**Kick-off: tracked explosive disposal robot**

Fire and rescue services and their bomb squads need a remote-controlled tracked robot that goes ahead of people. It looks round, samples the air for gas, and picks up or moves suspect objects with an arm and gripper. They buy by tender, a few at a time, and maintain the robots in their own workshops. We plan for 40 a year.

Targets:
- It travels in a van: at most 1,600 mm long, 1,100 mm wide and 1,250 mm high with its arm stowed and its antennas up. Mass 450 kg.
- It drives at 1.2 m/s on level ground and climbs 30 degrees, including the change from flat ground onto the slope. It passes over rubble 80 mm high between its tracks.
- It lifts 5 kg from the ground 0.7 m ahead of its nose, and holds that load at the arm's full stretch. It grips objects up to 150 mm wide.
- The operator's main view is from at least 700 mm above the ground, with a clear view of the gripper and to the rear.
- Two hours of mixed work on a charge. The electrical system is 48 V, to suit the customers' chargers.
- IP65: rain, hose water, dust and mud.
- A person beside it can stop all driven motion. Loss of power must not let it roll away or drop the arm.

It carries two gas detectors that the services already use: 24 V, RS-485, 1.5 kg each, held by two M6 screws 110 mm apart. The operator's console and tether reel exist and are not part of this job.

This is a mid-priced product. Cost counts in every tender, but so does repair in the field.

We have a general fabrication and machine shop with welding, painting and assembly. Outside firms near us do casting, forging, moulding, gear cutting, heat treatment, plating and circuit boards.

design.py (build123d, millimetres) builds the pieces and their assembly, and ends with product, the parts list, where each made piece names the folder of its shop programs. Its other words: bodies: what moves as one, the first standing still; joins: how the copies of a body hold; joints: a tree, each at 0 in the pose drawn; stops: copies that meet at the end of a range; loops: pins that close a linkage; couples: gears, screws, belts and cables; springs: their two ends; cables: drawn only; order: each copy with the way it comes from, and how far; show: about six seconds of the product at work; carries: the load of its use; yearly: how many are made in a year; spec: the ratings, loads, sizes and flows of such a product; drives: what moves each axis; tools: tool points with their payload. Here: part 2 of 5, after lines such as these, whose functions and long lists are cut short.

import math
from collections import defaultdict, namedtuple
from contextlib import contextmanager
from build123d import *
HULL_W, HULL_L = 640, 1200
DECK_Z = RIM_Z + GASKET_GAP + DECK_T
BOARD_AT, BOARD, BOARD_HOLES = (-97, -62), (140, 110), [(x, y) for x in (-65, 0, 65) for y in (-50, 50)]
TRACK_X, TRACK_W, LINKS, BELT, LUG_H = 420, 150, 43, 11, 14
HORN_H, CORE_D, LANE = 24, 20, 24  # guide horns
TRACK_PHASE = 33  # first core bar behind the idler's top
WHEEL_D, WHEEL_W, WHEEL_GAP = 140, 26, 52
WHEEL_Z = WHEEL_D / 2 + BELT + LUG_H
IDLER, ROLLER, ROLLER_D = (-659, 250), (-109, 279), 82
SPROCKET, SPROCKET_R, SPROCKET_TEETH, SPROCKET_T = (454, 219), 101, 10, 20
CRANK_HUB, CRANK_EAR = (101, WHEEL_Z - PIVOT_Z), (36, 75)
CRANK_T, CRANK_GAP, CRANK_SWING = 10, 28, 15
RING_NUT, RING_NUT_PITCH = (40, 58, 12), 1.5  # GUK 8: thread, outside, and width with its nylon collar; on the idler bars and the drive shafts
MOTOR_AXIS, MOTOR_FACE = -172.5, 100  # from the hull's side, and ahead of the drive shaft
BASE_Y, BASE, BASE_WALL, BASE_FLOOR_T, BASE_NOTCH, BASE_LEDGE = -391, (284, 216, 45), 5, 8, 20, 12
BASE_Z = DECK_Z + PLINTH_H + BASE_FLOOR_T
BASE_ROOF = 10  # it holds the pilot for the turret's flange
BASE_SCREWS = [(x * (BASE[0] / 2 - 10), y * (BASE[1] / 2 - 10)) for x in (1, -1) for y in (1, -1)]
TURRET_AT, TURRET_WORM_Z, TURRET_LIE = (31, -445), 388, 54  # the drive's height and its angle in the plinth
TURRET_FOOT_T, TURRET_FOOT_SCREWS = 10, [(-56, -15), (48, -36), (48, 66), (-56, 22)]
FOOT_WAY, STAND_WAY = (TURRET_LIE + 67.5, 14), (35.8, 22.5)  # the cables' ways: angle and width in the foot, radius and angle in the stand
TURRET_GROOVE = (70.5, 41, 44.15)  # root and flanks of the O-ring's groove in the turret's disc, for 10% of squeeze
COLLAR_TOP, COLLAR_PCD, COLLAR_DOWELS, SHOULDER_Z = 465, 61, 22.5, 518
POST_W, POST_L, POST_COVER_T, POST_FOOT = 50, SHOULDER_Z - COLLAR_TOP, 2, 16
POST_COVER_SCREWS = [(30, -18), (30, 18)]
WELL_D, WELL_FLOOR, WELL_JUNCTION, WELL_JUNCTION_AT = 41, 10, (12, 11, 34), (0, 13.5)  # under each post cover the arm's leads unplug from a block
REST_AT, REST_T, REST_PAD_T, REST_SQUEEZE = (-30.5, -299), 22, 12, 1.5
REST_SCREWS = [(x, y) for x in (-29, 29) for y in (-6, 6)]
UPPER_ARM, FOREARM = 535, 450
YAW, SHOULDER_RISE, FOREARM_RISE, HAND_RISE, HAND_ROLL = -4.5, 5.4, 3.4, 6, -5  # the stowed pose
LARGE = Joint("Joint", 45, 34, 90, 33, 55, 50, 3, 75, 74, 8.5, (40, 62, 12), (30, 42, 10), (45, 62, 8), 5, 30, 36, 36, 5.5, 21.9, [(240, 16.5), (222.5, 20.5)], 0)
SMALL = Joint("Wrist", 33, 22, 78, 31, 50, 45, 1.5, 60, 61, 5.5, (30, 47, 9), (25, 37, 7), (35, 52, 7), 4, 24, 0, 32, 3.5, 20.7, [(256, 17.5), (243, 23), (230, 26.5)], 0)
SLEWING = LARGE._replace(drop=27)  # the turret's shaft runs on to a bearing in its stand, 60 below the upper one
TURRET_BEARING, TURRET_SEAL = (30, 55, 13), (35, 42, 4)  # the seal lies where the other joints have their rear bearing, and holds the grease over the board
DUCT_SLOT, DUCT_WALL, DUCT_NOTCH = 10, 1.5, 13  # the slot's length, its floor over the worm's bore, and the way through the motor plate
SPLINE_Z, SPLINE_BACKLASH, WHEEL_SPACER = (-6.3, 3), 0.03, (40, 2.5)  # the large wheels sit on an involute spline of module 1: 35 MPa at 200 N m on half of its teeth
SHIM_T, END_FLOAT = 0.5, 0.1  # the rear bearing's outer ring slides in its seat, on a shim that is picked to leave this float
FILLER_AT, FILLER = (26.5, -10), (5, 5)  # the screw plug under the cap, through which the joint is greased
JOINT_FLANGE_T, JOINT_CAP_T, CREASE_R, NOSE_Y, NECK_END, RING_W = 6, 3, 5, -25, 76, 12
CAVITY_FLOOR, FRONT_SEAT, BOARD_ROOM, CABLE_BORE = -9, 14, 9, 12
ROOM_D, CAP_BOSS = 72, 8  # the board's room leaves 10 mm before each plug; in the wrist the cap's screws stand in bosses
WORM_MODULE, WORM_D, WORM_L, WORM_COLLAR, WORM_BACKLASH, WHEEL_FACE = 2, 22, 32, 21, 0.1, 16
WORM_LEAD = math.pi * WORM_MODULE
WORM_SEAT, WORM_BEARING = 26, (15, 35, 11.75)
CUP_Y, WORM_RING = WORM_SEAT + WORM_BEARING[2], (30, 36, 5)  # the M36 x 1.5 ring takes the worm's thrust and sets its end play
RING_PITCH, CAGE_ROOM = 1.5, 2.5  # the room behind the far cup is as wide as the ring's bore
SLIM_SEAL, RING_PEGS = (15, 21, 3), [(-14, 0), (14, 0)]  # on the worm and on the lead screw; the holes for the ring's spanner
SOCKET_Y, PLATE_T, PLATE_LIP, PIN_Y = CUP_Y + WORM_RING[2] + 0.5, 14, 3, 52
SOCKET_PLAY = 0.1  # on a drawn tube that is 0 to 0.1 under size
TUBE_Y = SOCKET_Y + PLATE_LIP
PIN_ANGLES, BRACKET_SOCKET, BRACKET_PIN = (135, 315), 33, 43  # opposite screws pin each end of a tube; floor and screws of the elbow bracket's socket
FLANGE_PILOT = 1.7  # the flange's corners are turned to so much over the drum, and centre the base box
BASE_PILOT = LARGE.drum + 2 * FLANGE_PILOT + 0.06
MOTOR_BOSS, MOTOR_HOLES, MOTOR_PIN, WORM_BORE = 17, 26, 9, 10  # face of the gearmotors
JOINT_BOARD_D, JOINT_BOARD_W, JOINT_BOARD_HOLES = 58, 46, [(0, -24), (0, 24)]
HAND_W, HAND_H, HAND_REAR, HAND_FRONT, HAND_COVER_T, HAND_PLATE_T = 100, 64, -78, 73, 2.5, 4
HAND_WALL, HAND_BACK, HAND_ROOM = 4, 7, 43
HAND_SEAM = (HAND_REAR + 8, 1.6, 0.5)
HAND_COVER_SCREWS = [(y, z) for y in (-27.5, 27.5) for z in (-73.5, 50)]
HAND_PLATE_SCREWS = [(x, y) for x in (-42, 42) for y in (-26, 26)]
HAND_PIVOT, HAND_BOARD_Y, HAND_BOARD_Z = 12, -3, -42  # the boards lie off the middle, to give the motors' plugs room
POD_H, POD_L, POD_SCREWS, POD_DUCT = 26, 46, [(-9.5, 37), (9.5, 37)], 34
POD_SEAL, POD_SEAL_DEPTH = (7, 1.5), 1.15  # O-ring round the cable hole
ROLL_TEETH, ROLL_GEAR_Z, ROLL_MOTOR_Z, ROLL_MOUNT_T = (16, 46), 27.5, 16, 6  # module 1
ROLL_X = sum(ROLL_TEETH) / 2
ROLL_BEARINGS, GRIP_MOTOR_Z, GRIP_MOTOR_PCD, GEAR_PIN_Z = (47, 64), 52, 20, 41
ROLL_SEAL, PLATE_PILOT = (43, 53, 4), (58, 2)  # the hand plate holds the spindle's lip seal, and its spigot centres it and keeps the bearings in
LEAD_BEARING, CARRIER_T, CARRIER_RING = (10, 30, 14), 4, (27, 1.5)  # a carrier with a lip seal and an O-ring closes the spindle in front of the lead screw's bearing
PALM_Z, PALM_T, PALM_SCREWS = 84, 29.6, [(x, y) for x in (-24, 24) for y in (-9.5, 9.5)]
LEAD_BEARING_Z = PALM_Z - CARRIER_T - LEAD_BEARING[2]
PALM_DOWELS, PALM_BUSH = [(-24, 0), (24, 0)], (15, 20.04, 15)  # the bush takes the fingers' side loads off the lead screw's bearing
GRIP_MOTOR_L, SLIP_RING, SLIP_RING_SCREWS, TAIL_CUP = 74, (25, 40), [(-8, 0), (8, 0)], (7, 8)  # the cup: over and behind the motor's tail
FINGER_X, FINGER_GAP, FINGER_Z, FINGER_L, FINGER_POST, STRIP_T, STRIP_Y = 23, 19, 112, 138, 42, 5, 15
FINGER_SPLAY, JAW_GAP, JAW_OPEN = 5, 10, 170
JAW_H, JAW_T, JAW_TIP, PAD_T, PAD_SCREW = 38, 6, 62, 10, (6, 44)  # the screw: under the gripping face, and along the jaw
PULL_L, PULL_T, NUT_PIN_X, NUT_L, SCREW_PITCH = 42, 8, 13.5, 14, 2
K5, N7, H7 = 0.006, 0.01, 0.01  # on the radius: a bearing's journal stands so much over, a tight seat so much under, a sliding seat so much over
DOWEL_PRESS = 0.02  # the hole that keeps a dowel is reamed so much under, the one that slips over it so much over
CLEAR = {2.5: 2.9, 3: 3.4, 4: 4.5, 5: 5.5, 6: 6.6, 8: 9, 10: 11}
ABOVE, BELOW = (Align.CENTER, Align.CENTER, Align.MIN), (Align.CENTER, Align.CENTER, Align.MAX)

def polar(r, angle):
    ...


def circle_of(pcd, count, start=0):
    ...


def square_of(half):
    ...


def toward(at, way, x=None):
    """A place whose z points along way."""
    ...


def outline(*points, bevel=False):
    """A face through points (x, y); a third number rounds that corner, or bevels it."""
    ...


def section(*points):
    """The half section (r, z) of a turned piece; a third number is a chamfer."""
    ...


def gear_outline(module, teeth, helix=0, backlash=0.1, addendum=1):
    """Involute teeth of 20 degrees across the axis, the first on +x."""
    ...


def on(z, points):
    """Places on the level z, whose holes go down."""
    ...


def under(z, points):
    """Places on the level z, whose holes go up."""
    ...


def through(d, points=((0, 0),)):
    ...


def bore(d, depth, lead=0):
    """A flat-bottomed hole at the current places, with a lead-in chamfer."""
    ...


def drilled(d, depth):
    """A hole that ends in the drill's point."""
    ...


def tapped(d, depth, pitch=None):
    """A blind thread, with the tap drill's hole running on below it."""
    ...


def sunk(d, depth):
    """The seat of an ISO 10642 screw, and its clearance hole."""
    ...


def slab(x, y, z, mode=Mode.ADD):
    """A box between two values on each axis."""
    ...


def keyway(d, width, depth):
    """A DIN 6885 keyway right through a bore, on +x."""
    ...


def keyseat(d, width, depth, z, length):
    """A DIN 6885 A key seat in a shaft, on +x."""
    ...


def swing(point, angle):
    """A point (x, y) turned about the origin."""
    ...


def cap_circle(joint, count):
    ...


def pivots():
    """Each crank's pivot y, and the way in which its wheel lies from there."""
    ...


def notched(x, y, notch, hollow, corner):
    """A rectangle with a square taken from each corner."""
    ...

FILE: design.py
def make_base_box():
    x, y, h = BASE[0] / 2, BASE[1] / 2, BASE[2]
    with BuildPart() as box:
        with BuildSketch():
            RectangleRounded(BASE[0], BASE[1], 3)
        extrude(amount=BASE_LEDGE)
        extrude(notched(x, y, BASE_NOTCH, 8.5, 3), h)
        chamfer(box.edges().group_by(Axis.Z)[-1], 1)
        extrude(notched(x - BASE_WALL, y - BASE_WALL, BASE_NOTCH, 10, 8.5), h - BASE_ROOF, mode=Mode.SUBTRACT)
        with under(h - BASE_ROOF, [(TURRET_AT[0], TURRET_AT[1] - BASE_Y)]):
            bore(BASE_PILOT, BASE_ROOF - BASE_WALL, 0.5)
        with under(h - BASE_WALL, [(TURRET_AT[0], TURRET_AT[1] - BASE_Y)]):
            bore(LARGE.disc + 1, BASE_WALL, 1)
        through(CLEAR[8] + 1.5, BASE_SCREWS)  # wide, so that the pilot places the box
        through(4, [(REST_AT[0] + x, REST_AT[1] - BASE_Y + y) for x, y in REST_SCREWS])
    return box.part


def make_arm_rest():
    with BuildPart() as rest:
        extrude(outline((-36, 0), (36, 0), (36, 5), (22, 5, 3.5), (22, 24, 2), (15, 24, 2), (11, 12, 6), (-11, 12, 6), (-15, 24, 2), (-22, 24, 2), (-22, 5, 3.5), (-36, 5)), REST_T)
        with Locations(*[toward((x, 5, REST_T / 2 + y), (0, 1, 0)) for x, y in REST_SCREWS]):
            bore(CLEAR[4], 5)
    return rest.part


def make_rest_pad():  # the stowed upper arm presses into it
    along = swing((REST_AT[0] - TURRET_AT[0], REST_AT[1] - TURRET_AT[1]), -YAW)[1]
    run, rise = polar(1, SHOULDER_RISE)
    with BuildPart() as pad:
        extrude(outline((-11, 12, 6), (11, 12, 6), (15, 24), (15, 40), (-15, 40), (-15, 24)), REST_PAD_T)
        through(LARGE.tube, [(0, SHOULDER_Z + (along * rise - LARGE.offset) / run + REST_SQUEEZE - BASE_Z - BASE[2])])
    return pad.part


def make_turret_foot():  # its four screws are reached from above, so the drive lifts out of the plinth
    with BuildPart() as foot:
        extrude(outline((-67, -21, 8), (-12, -46, 20), (59, -46, 10), (59, 77, 10), (30, 77, 10), (-67, 30, 10)), TURRET_FOOT_T)
        through(CLEAR[8], TURRET_FOOT_SCREWS)
        with BuildSketch():
            Circle(JOINT_BOARD_D / 2)
            Rectangle(80, FOOT_WAY[1], rotation=FOOT_WAY[0], align=(Align.MIN, Align.CENTER))
        extrude(amount=TURRET_FOOT_T, mode=Mode.SUBTRACT)
        with under(0, [swing(spot, TURRET_LIE) for spot in cap_circle(LARGE, 8)]):
            bore(CLEAR[4], TURRET_FOOT_T)
            bore(8, TURRET_FOOT_T - 3)
    return foot.part


def make_turret_stand():  # about the turret's joint: a spigot in its housing, the lower bearing's seat, and the board's room
    r, top, foot, seat, floor, ledge = LARGE.drum / 2, -LARGE.half, DECK_Z + TURRET_FOOT_T - TURRET_WORM_Z, TURRET_BEARING[1] / 2 + H7, shim_seat(SLEWING), board_ledge(SLEWING)
    with BuildPart() as stand:
        revolve(section((35, foot, 0.5), (r, foot, 0.5), (r, top, 0.5), (ROOM_D / 2 - 0.02, top), (ROOM_D / 2 - 0.02, top + 3, 0.5), (seat, top + 3, 0.5), (seat, floor),
                        (21, floor), (21, ledge), (35, ledge)), Axis.Z)
        through(CLEAR[4], cap_circle(LARGE, 8))
        through(2.5, JOINT_BOARD_HOLES)
        through(CABLE_BORE, [polar(*STAND_WAY)])
    return stand.part


def make_turret_spacer():  # from the wheel to the lower bearing; the lower seal runs on it
    r, land, foot = TURRET_BEARING[0] / 2 + 0.03, TURRET_SEAL[0] / 2, shaft_clip(SLEWING) + TURRET_BEARING[2]
    with BuildPart() as spacer:
        revolve(section((r, foot), (land, foot, 0.5), (land, CAVITY_FLOOR, 0.7), (r, CAVITY_FLOOR, 0.5)), Axis.Z)
    return spacer.part


def disc_face(joint):
    return joint.half + JOINT_FLANGE_T + 0.5 + joint.disc_t


def make_turret_collar():
    h = COLLAR_TOP - TURRET_WORM_Z - disc_face(LARGE)
    with BuildPart() as collar:
        revolve(section((7, 0, 0.5), (LARGE.disc / 2 + 0.05, 0), (LARGE.disc / 2 + 0.05, -2), (40, -2), (37.5, h - 5), (37, h - 5), (37, h, 0.8), (7, h, 0.5)), Axis.Z)
        with on(h, circle_of(COLLAR_PCD, 4)):
            bore(CLEAR[5], h)
            bore(9, 11)
        with under(0, square_of(POST_FOOT)):
            bore(CLEAR[6], h)
            bore(11, 9)
        with under(0, circle_of(COLLAR_PCD, 2, COLLAR_DOWELS)):
            drilled(5 - DOWEL_PRESS, 10)
    return collar.part


def post_outline():
    return outline((-POST_W / 2, -POST_W / 2, POST_W / 2), (POST_L, -POST_W / 2), (POST_L, POST_W / 2), (-POST_W / 2, POST_W / 2, POST_W / 2))


def output_holes(joint, depth):
    """At z = 0, the face that takes a joint's output disc: four screws, two dowels and the cable."""
    with under(0, circle_of(joint.pcd, 4, 45)):
        bore(CLEAR[joint.bolt], depth)
    with under(0, circle_of(joint.pcd, 2)):
        bore(joint.bolt + 1 + DOWEL_PRESS, depth)
    with under(0, [(0, 0)]):
        bore(CABLE_BORE, depth, 0.5)


def post_block(t):
    """A round-ended block on a joint's output, with a covered well for its screws and for the plugs of its leads."""
    extrude(post_outline(), t)
    with on(t, [(0, 0)]):
        bore(WELL_D, t - WELL_FLOOR)
    output_holes(LARGE, WELL_FLOOR)
    with under(0, [WELL_JUNCTION_AT]):
        sunk(3, WELL_FLOOR)
    with on(t, POST_COVER_SCREWS):
        tapped(3, 7)


def make_shoulder_post():
    with BuildPart() as post:
        post_block(POST_W - POST_COVER_T)
        with Locations(toward((POST_L, 0, POST_W / 2), (1, 0, 0))):
            bore(14, POST_L - 10)
        with Locations(*[toward((POST_L, y, POST_W / 2 + z), (1, 0, 0)) for y, z in square_of(POST_FOOT)]):
            tapped(6, 12)
    return post.part


def bracket_pins():
    return [toward((BRACKET_PIN, s * POST_W / 2, POST_W / 2), (0, s, 0)) for s in (1, -1)]


def make_elbow_bracket():
    with BuildPart() as bracket:
        post_block(POST_W)
        with Locations(toward((NECK_END, 0, POST_W / 2), (1, 0, 0))):
            Cylinder(SMALL.neck / 2 - 0.1, NECK_END - POST_L, align=BELOW)
            bore(SMALL.tube + SOCKET_PLAY, NECK_END - BRACKET_SOCKET, 0.5)
            bore(14, NECK_END - 10)
        with Locations(*bracket_pins()):
            sunk(4, 5)
        with BuildSketch(Plane.XY.offset(POST_W / 2)):  # slit under the clamp ring
            with Locations((NECK_END, 0)):
                SlotOverall(36, 3.2)
        extrude(amount=POST_W, mode=Mode.SUBTRACT)
    return bracket.part


def make_post_cover():
    with BuildPart() as cover:
        extrude(post_outline(), POST_COVER_T)
        through(CLEAR[3], POST_COVER_SCREWS)
    return cover.part


# ================================================================ worm joints: turret, shoulder and elbow are large, the wrist is small
def flange_circle(joint):
    return circle_of((joint.drum + joint.cavity) / 2 - (joint is SMALL), 6, 30)


def board_ledge(joint):
    return BOARD_ROOM - joint.half - joint.drop


def shaft_end(joint):
    return board_ledge(joint) + 0.7


def shaft_clip(joint):
    return CAVITY_FLOOR - joint.rear[2] - joint.drop


def shim_seat(joint):
    return shaft_clip(joint) - END_FLOAT - SHIM_T


def notch_angle(joint):
    return (joint.ducts[0][0] + joint.ducts[-1][0]) / 2


def about_worm(joint, r, angle, y):
    x, z = polar(r, angle)
    return joint.offset + x, y, z


def pin_places(x, r, y=PIN_Y, angles=PIN_ANGLES):
    """The two screws that pin a tube to its socket and to the plate or plug in it."""
    return [toward((x + u, y, v), (u, 0, v)) for u, v in (polar(r, angle) for angle in angles)]


RING_THREAD_END = CUP_Y - 1.5 * RING_PITCH


def duct_slots(joint):
    """Each slot: x, the y of its front round, its width, and its floor, which leaves the grease a wall."""
    width, spots = joint.duct + 2, [about_worm(joint, joint.duct_r, *duct)[:2] for duct in joint.ducts]
    return [(x, y, width, -round(math.sqrt((WORM_BEARING[1] / 2 + DUCT_WALL) ** 2 - (joint.offset - x - width / 2) ** 2), 1)) for x, y in spots]


def housing_body(joint):
    """A joint's housing, before the slots that open its ducts."""
    r, half, neck = joint.drum / 2, joint.half, joint.neck / 2
    with BuildPart() as housing:
        with Locations(toward((joint.offset, 0, 0), (0, 1, 0), (1, 0, 0))):
            add(Solid.revolve(Plane.XZ * outline((0, NOSE_Y - neck), (neck, NOSE_Y - neck, neck), (neck, NECK_END), (0, NECK_END)), 360, Axis.Z))
        with Locations(Rot(0, 0, 180)):
            Cylinder(r, 2 * half)
        fillet(housing.edges().filter_by(GeomType.BSPLINE), CREASE_R)
        with on(half, [(0, 0)]):
            bore(joint.cavity, half - CAVITY_FLOOR, 0.5)
        with on(CAVITY_FLOOR, [(0, 0)]):
            bore(joint.rear[1] + 2 * H7, CAVITY_FLOOR - shim_seat(joint), 0.5)
        through(joint.rear[1] - 3)
        with BuildSketch(Plane.XY.offset(-half)) as room:
            Circle(ROOM_D / 2)
            if joint is SMALL:
                with Locations(*cap_circle(joint, 4)):
                    Circle(CAP_BOSS / 2, mode=Mode.SUBTRACT)
                fillet([v for v in room.vertices() if abs(math.hypot(v.X, v.Y) - ROOM_D / 2) < 0.01], 4.5)
        extrude(amount=BOARD_ROOM, mode=Mode.SUBTRACT)
        with under(board_ledge(joint), [FILLER_AT]):
            bore(FILLER[0], CAVITY_FLOOR - board_ledge(joint))
        with Locations(toward((joint.offset, NECK_END, 0), (0, 1, 0))):
            bore(joint.tube + SOCKET_PLAY, NECK_END - TUBE_Y, 0.5)
            bore(joint.tube, NECK_END - SOCKET_Y)  # centres the motor plate on the worm's bearings
            bore(WORM_RING[1], NECK_END - RING_THREAD_END)
            bore(WORM_BEARING[1], NECK_END + CUP_Y)
            bore(WORM_RING[0], NECK_END + CUP_Y + CAGE_ROOM)
        for angle, end in joint.ducts:
            with Locations(toward(about_worm(joint, joint.duct_r, angle, SOCKET_Y), (0, 1, 0))):
                drilled(joint.duct, SOCKET_Y - end + DUCT_SLOT / 2)
        with BuildSketch():  # slit under the clamp ring
            with Locations((joint.offset, NECK_END)):
                SlotOverall(36, 3.2, rotation=90)
        extrude(amount=half, mode=Mode.SUBTRACT)
        with Locations(*pin_places(joint.offset, neck)):
            sunk(4, 5)
        with on(half, flange_circle(joint)):
            tapped(3, 7)
        with under(-half, cap_circle(joint, 8 if joint is LARGE else 4)):
            tapped(4, 9.5)
        with under(board_ledge(joint), JOINT_BOARD_HOLES):
            tapped(2.5, 5.5)
    return housing.part


def joint_housing(joint):
    with BuildPart() as housing:
        add(housing_body(joint))
        for x, y, width, floor in duct_slots(joint):
            with BuildSketch(Plane.XY.offset(-joint.half)):
                with Locations((x, y - DUCT_SLOT / 2)):
                    SlotCenterToCenter(DUCT_SLOT, width, rotation=90)
            extrude(amount=joint.half + floor, mode=Mode.SUBTRACT)
    return housing.part


def make_joint_housing():
    return joint_housing(LARGE)


def make_wrist_housing():
    return joint_housing(SMALL)


def joint_flange(joint):
    top, seat, spigot = joint.half + JOINT_FLANGE_T, FRONT_SEAT + joint.front[2], joint.cavity / 2 - 0.015
    (_, seal, seal_w), bearing = joint.seal, joint.front[1] / 2 - N7
    with BuildPart() as flange:
        revolve(section((bearing, FRONT_SEAT, 0.5), (spigot, FRONT_SEAT, 0.8), (spigot, joint.half), (joint.drum / 2 + FLANGE_PILOT, joint.half), (joint.drum / 2 + FLANGE_PILOT, top), (seal / 2, top, 0.6),
                        (seal / 2, top - seal_w), (bearing - 2.5, top - seal_w), (bearing - 2.5, seat), (bearing, seat)), Axis.Z)
        with BuildSketch():
            RegularPolygon(joint.drum / 2 + 0.5, 12, major_radius=False)
        extrude(amount=top, mode=Mode.INTERSECT)
        with on(top, flange_circle(joint)):
            sunk(3, JOINT_FLANGE_T)
    return flange.part


def make_joint_flange():
    return joint_flange(LARGE)


def make_wrist_flange():
    return joint_flange(SMALL)


CLIP_GROOVES = {10: (9.6, 1), 17: (16.2, 1), 25: (23.9, 1.2), 30: (28.6, 1.5)}  # DIN 471: shaft, groove and ring's thickness


def output_shaft(joint):
    """The hollow output shaft with its disc, before the disc's holes."""
    top, seat, clip, end = disc_face(joint), FRONT_SEAT + joint.front[2], shaft_clip(joint), shaft_end(joint)
    seal, front, rear, groove = joint.seal[0] / 2, joint.front[0] / 2 + K5, joint.rear[0] / 2 - 0.005, CLIP_GROOVES[joint.rear[0]][0] / 2
    neck = joint.spline / 2 - 1.35  # the hob runs out over it
    hub = [(rear, SPLINE_Z[0]), (neck, SPLINE_Z[0]), (neck, FRONT_SEAT + 0.2, 0.8)] if joint.spline else [(rear, FRONT_SEAT + 0.2)]
    revolve(section((9.05, end), (rear, end, 0.5), (rear, clip - 1.6), (groove, clip - 1.6), (groove, clip), (rear, clip), *hub, (front, FRONT_SEAT + 0.2, 0.6),
                    (front, seat), (seal, seat, 0.6), (seal, top - joint.disc_t), (joint.disc / 2, top - joint.disc_t, 0.3), (joint.disc / 2, top, 0.8), (CABLE_BORE / 2, top, 0.5),
                    (CABLE_BORE / 2, end + 3), (9.05, end + 3)), Axis.Z)
    if joint.spline:
        with BuildSketch(Plane.XY.offset(SPLINE_Z[0])) as teeth:
            add(gear_outline(1, joint.spline, backlash=SPLINE_BACKLASH))
            Circle(CABLE_BORE / 2 + 1, mode=Mode.SUBTRACT)
        extrude(teeth.sketch, SPLINE_Z[1] - SPLINE_Z[0])
    else:
        keyseat(joint.rear[0], 8, 4, 2, 20)


def pinned_shaft(joint):
    with BuildPart() as shaft:
        output_shaft(joint)
        with on(disc_face(joint), circle_of(joint.pcd, 4, 45)):
            tapped(joint.bolt, 12)
        with on(disc_face(joint), circle_of(joint.pcd, 2)):
            drilled(joint.bolt + 1 - DOWEL_PRESS, 11)
    return shaft.part


def make_joint_shaft():
    return pinned_shaft(LARGE)


def make_wrist_shaft():
    return pinned_shaft(SMALL)


def make_turret_shaft():
    root, low, high = TURRET_GROOVE
    with BuildPart() as shaft:
        output_shaft(SLEWING)
        revolve(section((root / 2, low), (LARGE.disc, low), (LARGE.disc, high), (root / 2, high)), Axis.Z, mode=Mode.SUBTRACT)
        through(5, circle_of(COLLAR_PCD, 4))
        through(5 + DOWEL_PRESS, circle_of(COLLAR_PCD, 2, COLLAR_DOWELS))
    return shaft.part


def wheel_gap(joint, z):
    """One tooth gap at the height z: all that the hob, a worm with longer teeth, sweeps as it rolls round the wheel."""
    pitch, hob = WORM_MODULE * joint.teeth / 2, WORM_TIP + 0.2 * WORM_MODULE
    root = joint.offset - math.sqrt(hob ** 2 - z ** 2)

    def flank(radius, sign):
        swept = []
        for r in (hob - (hob - WORM_ROOT) * k / 200 for k in range(201)):
            x, y = joint.offset - math.sqrt(r ** 2 - z ** 2), WORM_LEAD * math.asin(z / r) / math.tau + sign * (WORM_LEAD / 2 - worm_gap(r) + WORM_BACKLASH)
            if x <= radius:
                roll = math.acos(x / radius) - math.sqrt(radius ** 2 - x ** 2) / pitch
                swept.append(sign * y / pitch + abs(roll))
        return Vector(*polar(radius, sign * math.degrees(max(swept))), z)

    radii = [root + (pitch + 1.45 * WORM_MODULE - root) * (k / 6) ** 1.5 for k in range(7)]
    right, left = ([flank(radius, sign) for radius in radii] for sign in (-1, 1))
    curve = lambda points: Edge.make_spline(points, parameters=list(range(7)))
    return Wire([curve(right), Edge.make_line(right[-1], left[-1]), curve(left[::-1]), Edge.make_line(left[0], right[0])])


def worm_wheel(joint):
    """Throated, so that it touches the worm along lines; bought hobbed, and broached for its spline or key."""
    rim, face, hole, hub = WORM_MODULE * (joint.teeth / 2 + 1.3), WHEEL_FACE / 2, joint.rear[0] / 2 + 0.015, joint.front[0] / 2 + 2.6
    gap = Solid.make_loft([wheel_gap(joint, (face + 0.2) * k / 4) for k in range(-4, 5)])
    tips, recess, floor = joint.spline / 2 - 1, WHEEL_SPACER[0] / 2 + 0.01, CAVITY_FLOOR + WHEEL_SPACER[1]
    inside = [(tips, FRONT_SEAT, 1), (tips, floor), (recess, floor), (recess, -face, 0.3)] if joint.spline else [(hole, FRONT_SEAT, 0.5), (hole, CAVITY_FLOOR), (hole + 1.8, CAVITY_FLOOR), (hole + 1.8, -face)]
    with BuildPart() as wheel:
        revolve(section((rim, -face), (rim, face), (hub, face), (hub, FRONT_SEAT), *inside), Axis.Z)
        Torus(joint.offset, WORM_D / 2 - WORM_MODULE, mode=Mode.SUBTRACT)
        add([Rot(0, 0, 360 * (k + 0.5) / joint.teeth) * gap for k in range(joint.teeth)], mode=Mode.SUBTRACT)
        if joint.spline:
            extrude(gear_outline(1, joint.spline, backlash=0, addendum=1.25), FRONT_SEAT, both=True, mode=Mode.SUBTRACT)
        else:
            keyway(joint.rear[0], 8, 3.3)
    return wheel.part


def make_wheel_spacer():  # centres the wheel behind its spline, and bears on the rear bearing's inner ring alone
    hole, r, top = LARGE.rear[0] / 2 + 0.015, WHEEL_SPACER[0] / 2 - 0.01, CAVITY_FLOOR + WHEEL_SPACER[1]
    with BuildPart() as spacer:
        revolve(section((hole, CAVITY_FLOOR), (hole + 1.8, CAVITY_FLOOR), (hole + 1.8, CAVITY_FLOOR + 0.5), (r, CAVITY_FLOOR + 0.5), (r, top), (hole, top)), Axis.Z)
    return spacer.part


def make_joint_wheel():  # ISO/TS 14521 at 170 N m: 690 MPa on the flanks of 1,100 allowed for 2,000 hours, 86 MPa in the roots of 120
    return worm_wheel(LARGE)


def make_wrist_wheel():  # at 37 N m: 480 MPa on the flanks, 29 in the roots
    return worm_wheel(SMALL)


WORM_TIP, WORM_ROOT = WORM_D / 2 + WORM_MODULE, WORM_D / 2 - 1.25 * WORM_MODULE

WORM_END = SOCKET_Y + PLATE_T - 3


def worm_gap(r):
    """Half the width of the worm's groove at the radius r."""
    return WORM_LEAD / 4 + WORM_BACKLASH / 2 + (r - WORM_D / 2) * math.tan(math.radians(20))


def worm_blank():
    end, relief, journal = WORM_L / 2, WORM_ROOT - 0.15, WORM_BEARING[0] / 2 + K5
    far = [(journal, -WORM_SEAT), (WORM_COLLAR / 2, -WORM_SEAT), (WORM_COLLAR / 2, -end), (WORM_TIP, -end)]
    near = [(WORM_TIP, end), (relief, end), (relief, WORM_SEAT - 2), (WORM_COLLAR / 2, WORM_SEAT - 2), (WORM_COLLAR / 2, WORM_SEAT), (journal, WORM_SEAT)]
    hole = [(WORM_BORE / 2 + 0.015, WORM_END), (WORM_BORE / 2 + 0.015, WORM_END - 20), (0, WORM_END - 23)]
    return section((0, 1 - CUP_Y), (journal, 1 - CUP_Y, 0.6), *far, *near, (journal, WORM_END, 0.6), *hole)


def make_worm():
    top = WORM_TIP + 0.3
    groove = Plane.XZ * outline((WORM_ROOT, -worm_gap(WORM_ROOT)), (top, -worm_gap(top)), (top, worm_gap(top)), (WORM_ROOT, worm_gap(WORM_ROOT)))
    turn = Solid.sweep(groove, Edge.make_helix(WORM_LEAD, WORM_LEAD, WORM_D / 2), is_frenet=True)
    with BuildPart() as thread:
        Cylinder(WORM_TIP, 14 * WORM_LEAD, rotation=(0, 0, 90))
        for k in range(-5, 4):
            add(Pos(0, 0, k * WORM_LEAD) * turn, mode=Mode.SUBTRACT)
        slab((-20, 20), (-20, 20), (-WORM_SEAT, WORM_L / 2), Mode.INTERSECT)
        revolve(Rot(0, 0, 90) * section((WORM_COLLAR / 2, -CUP_Y), (20, -CUP_Y), (20, -WORM_L / 2), (WORM_COLLAR / 2, -WORM_L / 2)), Axis.Z, mode=Mode.SUBTRACT)
    with BuildPart() as worm:  # one right-hand start, which runs out through the far collar, so that it screws in past the wheel's throat
        revolve(worm_blank(), Axis.Z)
        slab((-20, 20), (-20, 20), (-WORM_SEAT, WORM_L / 2), Mode.SUBTRACT)
        add(thread.part)
        slab((-9, 9), (-2.05, 2.05), (WORM_END - 9, WORM_END), Mode.SUBTRACT)  # slot for the motor's cross pin
    return worm.part


def make_worm_ring():  # its lip seal keeps the grease from the ducts and the motor
    (inside, outside, t), (_, seal, seal_w) = WORM_RING, SLIM_SEAL
    with BuildPart() as ring:
        revolve(section((inside / 2, 0), (outside / 2, 0, 0.4), (outside / 2, t, 0.4), (seal / 2, t, 0.3), (seal / 2, t - seal_w), (inside / 2, t - seal_w)), Axis.Z)
        with on(t, RING_PEGS):
            bore(3, 2)
    return ring.part


def motor_plate(joint):
    """Carries the gearmotor; z runs along the worm from the socket's floor."""
    lip, body = joint.tube / 2 - 0.01, joint.tube / 2 - joint.wall - 0.1
    with BuildPart() as plate:
        revolve(section((MOTOR_BOSS / 2 + 0.01, 0), (lip, 0, 0.4), (lip, PLATE_LIP), (body, PLATE_LIP), (body, PLATE_T, 0.8), (MOTOR_BOSS / 2 + 0.01, PLATE_T, 0.4)), Axis.Z)
        with under(0, circle_of(MOTOR_HOLES, 4)):
            sunk(3, PLATE_T)
        with BuildSketch():
            with PolarLocations(lip + 5, 1, -notch_angle(joint)):
                RectangleRounded(2 * (lip + 5 - 16.4), DUCT_NOTCH, 3.2)
        extrude(amount=PLATE_T, mode=Mode.SUBTRACT)
        with Locations(*[toward((*polar(body, -a), PIN_Y - SOCKET_Y), (*polar(1, -a), 0)) for a in PIN_ANGLES]):
            bore(4, body)
    return plate.part


def make_joint_motor_plate():
    return motor_plate(LARGE)


def make_wrist_motor_plate():
    return motor_plate(SMALL)


def joint_cap(joint):
    with BuildPart() as cap:
        revolve(section((0, 0), (joint.drum / 2, 0), (joint.drum / 2, JOINT_CAP_T), (0, JOINT_CAP_T)), Axis.Z)
        with BuildSketch(Plane.XY.offset(JOINT_CAP_T)):
            for turn in (45, -45):
                SlotOverall(joint.drum - 12, 8.5, rotation=turn)
        extrude(amount=-1, mode=Mode.SUBTRACT)
        with on(JOINT_CAP_T, cap_circle(joint, 4)):
            sunk(4, JOINT_CAP_T)
    return cap.part


def make_joint_cap():
    return joint_cap(LARGE)


def make_wrist_cap():
    return joint_cap(SMALL)


def clamp_ring(joint):
    r = joint.neck / 2
    with BuildPart() as ring:  # the ear lies on -x
        with BuildSketch() as plan:
            Circle(r + 4)
            add(outline((0, -10), (0, 10), (-r - 16, 10, 3), (-r - 16, -10, 3)))
            fillet([v for v in plan.vertices() if abs(math.hypot(v.X, v.Y) - r - 4) < 0.01 and v.X < 0], 4.5)
        extrude(amount=RING_W)
        through(2 * r)
        slab((-r - 17, 0), (-2.6, 2.6), (0, RING_W), Mode.SUBTRACT)
        with Locations(toward((-r - 10, 12, RING_W / 2), (0, 1, 0))):
            bore(CLEAR[5], 12)
            bore(5, 24)
    return ring.part


def make_joint_clamp():
    return clamp_ring(LARGE)


def make_wrist_clamp():
    return clamp_ring(SMALL)


def arm_tube(joint, length, pinned):
    """A tube along y, as it lies in a joint at the origin; pinned: y and angles of each pair of pin holes."""
    with BuildPart() as tube:
        with Locations(toward((0, TUBE_Y + length, 0), (0, 1, 0))):
            Cylinder(joint.tube / 2, length, align=BELOW)
            bore(joint.tube - 2 * joint.wall, length)
        with Locations(*[place for pair in pinned for place in pin_places(0, joint.tube / 2 + 1, *pair)]):
            bore(CLEAR[4], 6)
    return tube.part


def make_upper_tube():
    return arm_tube(LARGE, UPPER_ARM - 2 * TUBE_Y, [(PIN_Y, PIN_ANGLES), (UPPER_ARM - PIN_Y, [-angle for angle in PIN_ANGLES])])


def make_forearm_tube():
    return arm_tube(SMALL, FOREARM - TUBE_Y - BRACKET_SOCKET, [(PIN_Y, PIN_ANGLES), (FOREARM - BRACKET_PIN, (0, 180))])


def make_tube_plug():  # backs the forearm tube all through the elbow bracket's socket, and takes its screws
    r, length = SMALL.tube / 2 - SMALL.wall - 0.1, NECK_END + 2 - BRACKET_SOCKET
    with BuildPart() as plug:
        revolve(section((12.5, 0, 1), (r, 0, 0.4), (r, length, 0.8), (12.5, length, 1)), Axis.Z)
        with Locations(*[toward((0, s * r, BRACKET_PIN - BRACKET_SOCKET), (0, s, 0)) for s in (1, -1)]):
            bore(4, r)
    return plug.part


def make_motor_sleeve():
    return arm_tube(LARGE, 40, [(PIN_Y, PIN_ANGLES)])


def make_joint_board():
    with BuildPart() as board:
        Cylinder(JOINT_BOARD_D / 2, 1.6, align=ABOVE)
        Box(JOINT_BOARD_W, JOINT_BOARD_D, 10, mode=Mode.INTERSECT)
        through(CABLE_BORE)
        through(2.7, JOINT_BOARD_HOLES)
    return board.part


def make_vehicle_board():
    with BuildPart() as board:
        Box(*BOARD, 1.6, align=ABOVE)
        through(3.2, BOARD_HOLES)
    return board.part


# ================================================================ hand
def make_hand_box():
    x, y = HAND_W / 2, HAND_H / 2
    open_side = x - HAND_COVER_T
    with BuildPart() as box:
        slab((-x, open_side), (-y, y), (HAND_REAR, HAND_FRONT))
        with BuildSketch(Plane.YZ.offset(open_side)):
            with Locations((0, (HAND_REAR + HAND_WALL + HAND_ROOM) / 2)):
                RectangleRounded(HAND_H - 2 * HAND_WALL, HAND_ROOM - HAND_REAR - HAND_WALL, 10.5)
        extrude(amount=HAND_BACK - x - open_side, mode=Mode.SUBTRACT)
        with on(HAND_FRONT, [(0, 0)]):
            bore(PLATE_PILOT[0] + 0.06, PLATE_PILOT[1] + 0.5, 0.5)
            bore(52, HAND_FRONT - ROLL_BEARINGS[0])
            bore(49, HAND_FRONT - ROLL_GEAR_Z + 1)
        with on(HAND_FRONT, HAND_PLATE_SCREWS):
            tapped(4, 10)
        with under(HAND_REAR, SLIP_RING_SCREWS):
            sunk(3, HAND_WALL)
        for places, d in ((circle_of(SMALL.pcd, 4, 45), CLEAR[SMALL.bolt]), (circle_of(SMALL.pcd, 2, 90), SMALL.bolt + 1 + DOWEL_PRESS), ([(0, 0)], CABLE_BORE)):
            with Locations(*[toward((-x, v, HAND_PIVOT + w), (-1, 0, 0)) for v, w in places]):
                bore(d, HAND_BACK)
        with Locations(*[toward((HAND_BACK - x, HAND_BOARD_Y + v, HAND_BOARD_Z + w), (1, 0, 0)) for v, w in JOINT_BOARD_HOLES]):
            bore(2.5, HAND_BACK)
        with Locations(*[toward((open_side, v, w), (1, 0, 0)) for v, w in HAND_COVER_SCREWS]):
            tapped(3, 7)
        for s in (1, -1):
            with Locations((0, s * y, HAND_SEAM[0])):
                Box(HAND_W, 2 * HAND_SEAM[2], HAND_SEAM[1], mode=Mode.SUBTRACT)
            with Locations(*[toward((u, s * y, w), (0, s, 0)) for u, w in POD_SCREWS]):
                bore(3, 11)
            with Locations(toward((0, s * y, POD_DUCT), (0, s, 0))):
                bore(6, 11)
            with Locations(*[toward((ROLL_X + u, s * y, ROLL_MOTOR_Z + ROLL_MOUNT_T / 2), (0, s, 0)) for u in (-9, 9)]):
                sunk(3, HAND_WALL)
    return box.part


def make_hand_cover():
    length, middle = HAND_FRONT - HAND_REAR, (HAND_FRONT + HAND_REAR) / 2
    with BuildPart() as cover:  # x is the hand's y, y its z
        slab((-HAND_H / 2, HAND_H / 2), (HAND_REAR, HAND_FRONT), (0, HAND_COVER_T))
        chamfer(cover.edges().group_by(Axis.Z)[-1], 1)
        with BuildSketch(Plane.XY.offset(HAND_COVER_T)):  # the star of grooves
            with Locations((0, middle)):
                SlotOverall(length - 8, 6.5, rotation=90)
                SlotOverall(HAND_H - 6, 6.5)
            for s in (1, -1):
                for t in (1, -1):
                    SlotArc(Edge.make_line((0, middle + s * 14), (t * 24, middle + s * 42)), 6.5)
                    SlotArc(Edge.make_line((t * 24, middle + s * 42), (0, middle + s * 68)), 6.5)
        extrude(amount=-0.7, mode=Mode.SUBTRACT)
        with on(HAND_COVER_T, HAND_COVER_SCREWS):
            sunk(3, HAND_COVER_T)
    return cover.part


def make_hand_plate():
    with BuildPart() as plate:
        with BuildSketch():
            RectangleRounded(HAND_W, HAND_H, 1.5)
        extrude(amount=HAND_PLATE_T)
        Cylinder(PLATE_PILOT[0] / 2, PLATE_PILOT[1] - END_FLOAT, align=BELOW)
        through(47)
        with on(HAND_PLATE_T, [(0, 0)]):
            bore(*ROLL_SEAL[1:], 0.4)
        through(CLEAR[4], HAND_PLATE_SCREWS)
    return plate.part


def make_camera_pod():
    with BuildPart() as pod:  # y = 0 on the hand box
        extrude(Plane.XY.offset(HAND_FRONT - POD_L) * outline((-22, 0), (22, 0), (16, POD_H, 3), (-16, POD_H, 3)), POD_L)
        with on(HAND_FRONT, [(0, 14)]):
            bore(16, 21)
            bore(15, 23.5)
            drilled(6, HAND_FRONT - POD_DUCT + 3)
        with Locations(toward((0, 0, POD_DUCT), (0, -1, 0))):
            drilled(6, 14)
            bore(POD_SEAL[0] + 2 * POD_SEAL[1], POD_SEAL_DEPTH)
        with Locations(*[toward((x, POD_H, z), (0, 1, 0)) for x, z in POD_SCREWS]):
            sunk(3, POD_H)
    return pod.part


def make_roll_mount():
    y = HAND_H / 2 - HAND_WALL
    with BuildPart() as mount:
        slab((-16.3, 16.3), (-y, y), (0, ROLL_MOUNT_T))
        through(MOTOR_BOSS + 0.1)
        with on(ROLL_MOUNT_T, circle_of(MOTOR_HOLES, 4, 45)):
            sunk(3, ROLL_MOUNT_T)
        with Locations(*[toward((x, s * y, ROLL_MOUNT_T / 2), (0, s, 0)) for x in (-9, 9) for s in (1, -1)]):
            tapped(3, 8)
    return mount.part


def make_roll_pinion():  # z from the motor's face
    teeth = ROLL_GEAR_Z - ROLL_MOTOR_Z
    with BuildPart() as pinion:
        extrude(Plane.XY.offset(teeth) * gear_outline(1, ROLL_TEETH[0]), 8.5, dir=(0, 0, 1))
        with Locations((0, 0, teeth)):
            Cylinder(6.5, teeth - ROLL_MOUNT_T - 0.5, align=BELOW)
        through(8.02)
        with Locations(toward((0, 0, MOTOR_PIN), (1, 0, 0))):
            Hole(1.5)
    return pinion.part


def make_roll_gear():
    with BuildPart() as gear:
        extrude(Plane.XY.offset(ROLL_GEAR_Z) * gear_outline(1, ROLL_TEETH[1]), 8, dir=(0, 0, 1))
        with Locations((0, 0, ROLL_GEAR_Z)):
            Cylinder(21.5, ROLL_BEARINGS[0] - ROLL_GEAR_Z, align=ABOVE)
        with on(ROLL_BEARINGS[0], [(0, 0)]):
            bore(35, ROLL_BEARINGS[0] - ROLL_GEAR_Z, 0.5)
        with Locations(toward((0, 0, GEAR_PIN_Z), (1, 0, 0))):
            Hole(2.5)
    return gear.part


def make_roll_spindle():
    rear, front, land, web = ROLL_BEARINGS[0] + 0.2, ROLL_BEARINGS[1] + 7, ROLL_SEAL[0] / 2, GRIP_MOTOR_Z
    with BuildPart() as spindle:  # it carries the gripper's motor and thrust bearing
        revolve(section((14.25, ROLL_GEAR_Z, 0.4), (17.48, ROLL_GEAR_Z, 0.5), (17.48, rear), (20 + K5, rear, 0.5), (20 + K5, front), (land, front, 0.4), (land, PALM_Z - 6), (31, PALM_Z - 6, 0.5), (31, PALM_Z, 0.8),
                        (15, PALM_Z, 0.5), (15, LEAD_BEARING_Z), (13.75, LEAD_BEARING_Z), (13.75, web + 4), (6.05, web + 4), (6.05, web), (14.25, web)), Axis.Z)
        with on(web + 4, circle_of(GRIP_MOTOR_PCD, 4, 45)):
            bore(CLEAR[3], 4)
        with under(PALM_Z - 6, PALM_SCREWS):
            sunk(3, 6)
        with Locations(toward((0, 0, GEAR_PIN_Z), (1, 0, 0))):
            Hole(1.75)
        through(3 + DOWEL_PRESS, PALM_DOWELS)
    return spindle.part


def make_seal_carrier():  # the palm holds it against the outer ring of the lead screw's bearing
    r, t, root, (_, seal, seal_w) = LEAD_BEARING[1] / 2 - 0.02, CARRIER_T - END_FLOAT, LEAD_BEARING[1] / 2 - 0.8 * CARRIER_RING[1], SLIM_SEAL
    with BuildPart() as carrier:
        revolve(section((9.5, 0), (r, 0, 0.3), (r, t / 2 - 1), (root, t / 2 - 1), (root, t / 2 + 1), (r, t / 2 + 1), (r, t), (seal / 2, t, 0.3), (seal / 2, t - seal_w), (9.5, t - seal_w)), Axis.Z)
    return carrier.part


def make_roll_spacer():
    with BuildPart() as spacer:
        revolve(section((20.05, 0), (21.8, 0, 0.3), (21.8, ROLL_BEARINGS[1] - ROLL_BEARINGS[0] - 7, 0.3), (20.05, ROLL_BEARINGS[1] - ROLL_BEARINGS[0] - 7)), Axis.Z)
    return spacer.part


def make_tail_cup():  # on the gripper motor's tail; its slot turns the slip ring and passes the leads
    over, behind = TAIL_CUP
    with BuildPart() as cup:
        revolve(section((0, -behind), (13.5, -behind, 0.5), (13.5, over), (12.03, over, 0.4), (12.03, 0), (10, 0), (10, 3 - behind), (0, 3 - behind)), Axis.Z)
        with BuildSketch():
            SlotOverall(16, 3.4)
        extrude(amount=-behind, mode=Mode.SUBTRACT)
    return cup.part


def make_palm():
    x = FINGER_X + FINGER_GAP + 7
    with BuildPart() as palm:
        extrude(Plane.XZ * outline((-31, PALM_Z), (31, PALM_Z), (x, FINGER_Z - 8, 6), (x, FINGER_Z + 7, 6), (-x, FINGER_Z + 7, 6), (-x, FINGER_Z - 8, 6)), PALM_T / 2, both=True)
        through(20)
        with Locations(*[toward((s * (FINGER_X + k * FINGER_GAP), 0, FINGER_Z), (0, 1, 0)) for s in (1, -1) for k in (0, 1)]):
            Hole(3.015)
        with under(PALM_Z, PALM_SCREWS):
            tapped(3, 8)
        with under(PALM_Z, PALM_DOWELS):
            drilled(3 - DOWEL_PRESS, 7)
    return palm.part


def nut_z(splay):
    """Where the lead nut stands with the finger links at this angle."""
    along, across = polar(FINGER_POST, splay)
    return FINGER_Z + along + math.sqrt(PULL_L ** 2 - (FINGER_X + across - NUT_PIN_X) ** 2)


def splay_at(gap):
    return math.degrees(math.asin(math.sin(math.radians(FINGER_SPLAY)) + (gap - JAW_GAP) / 2 / FINGER_L))


NUT_Z, NUT_SHUT, NUT_OPEN = (nut_z(splay_at(gap)) for gap in (JAW_GAP, 0, JAW_OPEN))
SCREW_COLLAR, SCREW_TIP = round(NUT_OPEN - NUT_L / 2, 1), round(NUT_SHUT + NUT_L / 2 + 2)


def make_lead_screw():
    r, clip, shoulder, rear = 5 + K5, LEAD_BEARING_Z, PALM_Z - CARRIER_T, GRIP_MOTOR_Z + 6
    with BuildPart() as screw:  # its 12 x 2 thread locks itself; the collar stops the nut
        revolve(section((3.01, rear), (r, rear, 0.5), (r, clip - 1.3), (4.8, clip - 1.3), (4.8, clip), (r, clip), (r, shoulder), (7.47, shoulder, 0.3), (7.47, SCREW_COLLAR, 0.3), (4.7, SCREW_COLLAR),
                        (4.7, SCREW_COLLAR + 6), (6, SCREW_COLLAR + 6), (6, SCREW_TIP, 1.9), (0, SCREW_TIP), (0, rear + 13.8), (3.01, rear + 12)), Axis.Z)
        slab((-6, 6), (-1.3, 1.3), (rear, rear + 5), Mode.SUBTRACT)  # slot for the motor's cross pin
    return screw.part


def make_lead_nut():
    x, slot = NUT_PIN_X + 5.5, PULL_T / 2 + 0.2
    half = [(x, -10, 1), (x, -slot), (7.4, -slot, 1.6), (7.4, slot, 1.6), (x, slot), (x, 10, 1)]
    with BuildPart() as nut:
        extrude(outline(*half, *[(-p[0], -p[1], *p[2:]) for p in half]), NUT_L / 2, both=True)
        through(12)
        with Locations(*[toward((s * NUT_PIN_X, 0, 0), (0, 1, 0)) for s in (1, -1)]):
            Hole((5 - DOWEL_PRESS) / 2)
    return nut.part


def make_pull_link():
    with BuildPart() as link:
        with BuildSketch():
            lean = math.degrees(math.asin(2 / PULL_L)) + 90
            (a, b), (c, d) = polar(5, lean), polar(7, lean)
            Circle(5)
            with Locations((PULL_L, 0)):
                Circle(7)
            Polygon((a, -b), (PULL_L + c, -d), (PULL_L + c, d), (a, b), align=None)
        extrude(amount=PULL_T / 2, both=True)
        through(5.03)
        through(8.03, [(PULL_L, 0)])
    return link.part


def finger_strip(hole):
    with BuildPart() as bar:
        with BuildSketch():
            with Locations((FINGER_L / 2, 0)):
                SlotCenterToCenter(FINGER_L, 11.5)
        extrude(amount=STRIP_T)
        through(hole, [(0, 0), (FINGER_L, 0)])
        with on(STRIP_T, [(FINGER_POST, 0)]):
            sunk(4, STRIP_T)
    return bar.part


def make_upper_strip():
    return finger_strip(6.03)


def make_lower_strip():  # tapped M5 for the shoulder screws
    return finger_strip(5)


def make_finger_post():
    with BuildPart() as post:
        revolve(section((2, -STRIP_Y), (3.99, -STRIP_Y, 0.3), (3.99, STRIP_Y, 0.3), (2, STRIP_Y)), Axis.Z)
    return post.part


PAD_FACE = JAW_GAP / 2 - FINGER_X - FINGER_L * math.sin(math.radians(FINGER_SPLAY))  # from the jaw's inner pivot


def make_jaw():
    inside, outside = PAD_FACE + PAD_T, PAD_FACE + PAD_T + JAW_T
    with BuildPart() as jaw:
        extrude(Plane.XZ * outline((inside, -2), (-7, -7), (FINGER_GAP + 7, -7, 5), (FINGER_GAP + 7, 6, 5), (outside, 20, 5.5), (outside, 28), (inside, 28)), PALM_T / 2, both=True)
        slab((inside, outside), (-JAW_H / 2, JAW_H / 2), (3, JAW_TIP))
        slab((outside, FINGER_GAP + 8), (-5.25, 5.25), (-8, 28), Mode.SUBTRACT)
        with BuildSketch(Plane.YZ.offset(outside)):  # two grooves along its back
            with Locations((-7, JAW_TIP), (7, JAW_TIP)):
                SlotOverall(60, 6.5, rotation=90)
        extrude(amount=-1, mode=Mode.SUBTRACT)
        with Locations(*[toward((x, 0, 0), (0, 1, 0)) for x in (0, FINGER_GAP)]):
            Hole(3.015)
        with Locations(toward((inside, 0, PAD_SCREW[1]), (-1, 0, 0))):
            bore(3, JAW_T)
    return jaw.part


def make_jaw_pad():
    ribs = [p for y in (-13.5, -4.5, 4.5, 13.5) for p in ((2.5, y - 4.2), (0, y - 2), (0, y + 2), (2.5, y + 4.2))]
    with BuildPart() as pad:  # x = 0 is the gripping face
        extrude(outline((PAD_T, -JAW_H / 2), (2.5, -JAW_H / 2 + 0.3), *ribs, (2.5, JAW_H / 2 - 0.3), (PAD_T, JAW_H / 2)), JAW_TIP - 3)
        with Locations(toward((0, 0, PAD_SCREW[1] - 3), (-1, 0, 0))):
            bore(6.5, PAD_SCREW[0])
            bore(CLEAR[3], PAD_T)
    return pad.part


# ================================================================ standard parts
HEADS = {2.5: (4.5, 2, 1.5), 3: (5.5, 2.5, 2), 4: (7, 3, 2.5), 5: (8.5, 4, 3), 6: (10, 5, 4), 8: (13, 6, 5), 10: (16, 8, 6)}  # cap head, its key, the key of flat heads


def socket(across, z, depth):
    extrude(Plane.XY.offset(z) * outline(*circle_of(across / math.cos(math.pi / 6), 6)), depth, dir=(0, 0, -1), mode=Mode.SUBTRACT)


def hexagon(across, z0, z1):
    r = across / math.cos(math.pi / 6) / 2
    with BuildPart() as nut:
        revolve(section((0, z0), (r + 0.01, z0, r - across / 2), (r + 0.01, z1, r - across / 2), (0, z1)), Axis.Z)
        extrude(Plane.XY.offset(z0) * outline(*circle_of(2 * r, 6)), z1 - z0, mode=Mode.INTERSECT)
    return nut.part


def make_screw(d, length):
    with BuildPart() as screw:
        revolve(section((0, -length), (d / 2, -length, d / 10), (d / 2, 0), (HEADS[d][0] / 2, 0), (HEADS[d][0] / 2, d, d / 10), (0, d)), Axis.Z)
        socket(HEADS[d][1], d, 0.55 * d)
    return screw.part


def make_countersunk(d, length):
    with BuildPart() as screw:
        revolve(section((0, -length), (d / 2, -length, d / 10), (d / 2, -0.62 * d), (1.12 * d, 0), (0, 0)), Axis.Z)
        socket(HEADS[d][2], 0, 0.44 * d)
    return screw.part


def make_button(d, length):
    with BuildPart() as screw:
        revolve(section((0, -length), (d / 2, -length, d / 10), (d / 2, 0), (0.95 * d, 0), (0.95 * d, 0.08 * d), (0.75 * d, 0.35 * d), (0.4 * d, 0.55 * d), (0, 0.55 * d)), Axis.Z)
        socket(HEADS[d][2], 0.55 * d, 0.33 * d)
    return screw.part


def make_set_screw(d, length):
    with BuildPart() as screw:
        revolve(section((0, -length), (d / 2, -length, 0.6), (d / 2, 0), (0, 0)), Axis.Z)
        socket(d / 2, 0, 0.39 * length)
    return screw.part


def make_dog_screw():
    with BuildPart() as screw:
        revolve(section((0, -8), (1.72, -8, 0.2), (1.72, -5.5), (2.5, -5.5, 0.4), (2.5, 0), (0, 0)), Axis.Z)
        socket(2.5, 0, 3)
    return screw.part


def make_pivot_screw():
    with BuildPart() as screw:
        revolve(section((0, -CRANK_T - 5.5), (3.55, -CRANK_T - 5.5, 0.5), (3.55, -CRANK_T), (5, -CRANK_T, 0.5), (5, 0), (8, 0), (8, 6, 0.8), (0, 6)), Axis.Z)
        socket(6, 6, 4)
    return screw.part


def make_shoulder_screw():
    grip = 2 * STRIP_Y + STRIP_T
    with BuildPart() as screw:
        revolve(section((0, -grip - 6), (2.5, -grip - 6, 0.5), (2.5, -grip), (2.99, -grip), (2.99, 0), (5, 0), (5, 4, 0.5), (0, 4)), Axis.Z)
        socket(3, 4, 2.5)
    return screw.part


def make_nut(d, across, height, collar=0):
    with BuildPart() as nut:
        add(hexagon(across, 0, height))
        if collar:
            Cylinder(0.45 * across, height + collar, align=ABOVE)
        through(d)
    return nut.part


def make_ring_nut():
    d, outside, width = RING_NUT
    with BuildPart() as nut:
        revolve(section((d / 2, 0), (outside / 2, 0, 1), (outside / 2, width, 3), (d / 2, width)), Axis.Z)
        with PolarLocations(outside / 2, 4):
            Box(5, 6, 2 * width, mode=Mode.SUBTRACT)
    return nut.part


def make_dowel(d, length):
    r = d / 2 + 0.004  # m6
    with BuildPart() as pin:
        revolve(section((0, 0), (r, 0, d / 10), (r, length, d / 10), (0, length)), Axis.Z)
    return pin.part


def make_spring_pin(d, length):
    with BuildPart() as pin:  # as squeezed by its hole
        revolve(section((0.3 * d, 0), (d / 2, 0, d / 10), (d / 2, length, d / 10), (0.3 * d, length)), Axis.Z)
        slab((0, d), (-d / 16, d / 16), (0, length), Mode.SUBTRACT)
    return pin.part


def make_ring(inside, outside, width):
    """A spacer, a shim, a ring magnet or a circlip."""
    with BuildPart() as ring:
        revolve(section((inside / 2, 0), (outside / 2, 0), (outside / 2, width), (inside / 2, width)), Axis.Z)
    return ring.part


def shim_size(bearing):
    return bearing[1] - 4, bearing[1] - 0.2, SHIM_T


def make_circlip(d, wall=None):
    groove, t = CLIP_GROOVES[d]
    with BuildPart() as clip:
        add(make_ring(groove, groove + 2 * (wall or 1 + d / 10), t))
        slab((0, d), (-1, 1), (0, t), Mode.SUBTRACT)
    return clip.part


def make_ball_ring(d, outside, width, inner):
    race = (d + 0.32 * (outside - d)) / 2
    with BuildPart() as ring:
        revolve(section((d / 2, 0, 0.3), (race, 0), (race, width), (d / 2, width, 0.3)) if inner else
                section((race + 0.3, 0), (outside / 2, 0, 0.3), (outside / 2, width, 0.3), (race + 0.3, width)), Axis.Z)
    return ring.part


def make_taper_ring(d, outside, width, inner):
    """The cup's back lies on z = 0, the cone's back on z = width."""
    low, rise, cup = d / 2 + 0.3 * (outside - d), math.tan(math.radians(13)), 0.83 * width
    with BuildPart() as ring:
        revolve(section((d / 2, 0.08 * width), (low - 0.1 + 0.08 * width * rise, 0.08 * width), (low - 0.1 + 0.88 * width * rise, 0.88 * width), (d / 2 + 0.2 * (outside - d), 0.88 * width),
                        (d / 2 + 0.2 * (outside - d), width), (d / 2, width, 0.5)) if inner else
                section((low, 0), (outside / 2, 0, 0.5), (outside / 2, cup), (low + cup * rise, cup)), Axis.Z)
    return ring.part


def make_seal(d, outside, width):
    """A lip seal with its back on z = 0; rim and lip are drawn a tenth into seat and shaft."""
    r, rim, k = d / 2, outside / 2 + 0.1, min(width / 7, 1)
    with BuildPart() as seal:
        revolve(section((r + 0.6 * k, 0), (rim, 0), (rim, width, 0.5 * k), (rim - 1.6 * k, width), (rim - 1.6 * k, 1.6 * k), (r + 2.6 * k, 1.6 * k), (r + 2.6 * k, width - k), (r + k, width - k),
                        (r - 0.1, width - 2.5 * k), (r + 0.6 * k, width - 4 * k)), Axis.Z)
    return seal.part


def make_o_ring(d, cord):
    with BuildPart() as ring:
        Torus((d + cord) / 2, cord / 2)
    return ring.part


def make_bush():
    with BuildPart() as bush:
        revolve(section((15, 2), (21, 2), (21, 0), (17.02, 0), (17.02, -24, 0.5), (15, -24)), Axis.Z)
    return bush.part


def make_cable_bush(d, length):
    """A rubber sleeve with a flange, which lies on z = 0; it seals the plates that it passes."""
    with BuildPart() as bush:
        revolve(section((d / 2 - 3, 2, 0.8), (d / 2 + 4, 2, 0.8), (d / 2 + 4, 0), (d / 2 + 0.2, 0), (d / 2 + 0.2, -length, 1), (d / 2 - 3, -length, 0.8)), Axis.Z)
    return bush.part


def make_key(width, height, length):
    with BuildPart() as key:
        with BuildSketch():
            SlotOverall(length, width)
        extrude(amount=height)
    return key.part


def make_eye_bolt():
    with BuildPart() as bolt:
        revolve(section((0, -20.5), (6, -20.5, 1), (6, 0), (15, 0), (15, 4.5), (4, 10), (0, 10)), Axis.Z)
        with Locations(Location((0, 0, 26.5), (90, 0, 0))):
            Torus(21, 6)
    return bolt.part


def make_gland():
    with BuildPart() as gland:
        revolve(section((0, -6), (6, -6, 0.7), (6, 0), (5.8, 0), (5.8, 6), (6.7, 6), (6.7, 19, 3), (0, 19)), Axis.Z)
        add(hexagon(14, 0, 4.6))
        add(hexagon(14, 5.6, 12))
        through(6.5)
    return gland.part


def make_breather():
    with BuildPart() as plug:
        revolve(section((0, -10), (6, -10, 0.7), (6, 0), (0, 0)), Axis.Z)
        add(hexagon(17, 0, 6))
    return plug.part


# ================================================================ bought units
def track_wheels():
    """The wheels that the track runs round, from the idler rearward over the top: y, z, radius."""
    ends = [y + way * CRANK_HUB[0] for y, way in (pivots()[-1], pivots()[0])]
    return [(*IDLER, WHEEL_D / 2), (*SPROCKET, SPROCKET_R), *[(y, WHEEL_Z, WHEEL_D / 2) for y in ends]]


def track_normals():
    """The outward direction of each straight run, in degrees."""
    wheels = track_wheels()
    return [math.degrees(math.atan2(b[1] - a[1], b[0] - a[0]) + math.acos((a[2] - b[2]) / math.dist(a[:2], b[:2]))) for a, b in zip(wheels, wheels[1:] + wheels[:1])]


def track_runs():
    """Straights and arcs along the cords: length, wheel, the outward direction at the start, and the angle that it turns through."""
    wheels, normals, runs = track_wheels(), track_normals(), []
    for k, (a, b) in enumerate(zip(wheels, wheels[1:] + wheels[:1])):
        turn = (normals[k] - normals[(k + 1) % 4]) % 360
        runs += [(math.sqrt(math.dist(a[:2], b[:2]) ** 2 - (a[2] - b[2]) ** 2), a, normals[k], 0), (math.radians(turn) * (b[2] + BELT / 2), b, normals[k], turn)]
    return runs


TRACK_PITCH = sum(run[0] for run in track_runs()) / LINKS


def on_track(link):
    """The place on the track's inner face so many links along: y along it, z outward; and that direction in degrees."""
    s = (TRACK_PHASE + link * TRACK_PITCH) % (LINKS * TRACK_PITCH)
    for length, (y, z, r), normal, turn in track_runs():
        if s <= length:
            angle = normal - turn * s / length
            return Pos(0, y, z) * Rot(angle - 90, 0, 0) * Pos(0, 0 if turn else s, r), angle
        s -= length


def frustum(z0, base, z1, top):
    """Between two rectangles (x0, x1, y0, y1)."""
    return Solid.make_loft([Wire.make_polygon([(x0, y0, z), (x1, y0, z), (x1, y1, z), (x0, y1, z)]) for z, (x0, x1, y0, y1) in ((z0, base), (z1, top))], ruled=True)


def make_track():
    def loop(out):
        normals, edges = track_normals(), []
        spot = lambda wheel, angle: Vector(*wheel[:2]) + Vector(*polar(wheel[2] + out, angle))
        for k, (a, b) in enumerate(zip(wheels := track_wheels(), wheels[1:] + wheels[:1])):
            turn = (normals[k] - normals[(k + 1) % 4]) % 360
            edges += [Edge.make_line(spot(a, normals[k]), spot(b, normals[k])), Edge.make_three_point_arc(*(spot(b, normals[k] - f * turn) for f in (0, 0.5, 1)))]
        return Wire(edges)

    low, top, edge, lane = BELT - 4, BELT + LUG_H, TRACK_W / 2 - 0.5, LANE / 2
    with BuildPart() as lug:
        add(frustum(low, (13, edge - 2, -13, 13), top, (18, edge - 8, -4, 4)))
        add(frustum(low, (54, edge, -19, 19), top, (61, edge - 4, -7, 7)))
        add(frustum(low, (22, 42, -24, 0), top, (28, 36, -15, -2)))
    with BuildPart() as core:  # a steel bar between two horns
        for s in (1, -1):
            add(frustum(3, (s * lane, s * (lane + 12), -15, 15), -HORN_H, (s * (lane + 2), s * (lane + 7), -4, 4)))
        Cylinder(CORE_D / 2, LANE + 6, rotation=(0, 90, 0))
    with BuildPart() as track:
        extrude(Plane.YZ * Face(loop(BELT), [loop(0)]), TRACK_W / 2, both=True)
        with Locations(*[on_track(k + 0.5)[0] for k in range(LINKS)]):
            Box(LANE - 1, 40, 3 * BELT, mode=Mode.SUBTRACT)
        add([on_track(k + shift)[0] * shape for shape, shift in ((core.part, 0), (lug.part, -0.25), (lug.part.mirror(Plane.YZ), 0.25)) for k in range(LINKS)])
        slab((-TRACK_W, TRACK_W), (-HULL_L, HULL_L), (-LUG_H, 0), Mode.SUBTRACT)  # pressed flat on the floor
    return track.part


def along_motor(x):
    return toward((x, 0, MOTOR_AXIS), (1, 0, 0), (0, 1, 0))
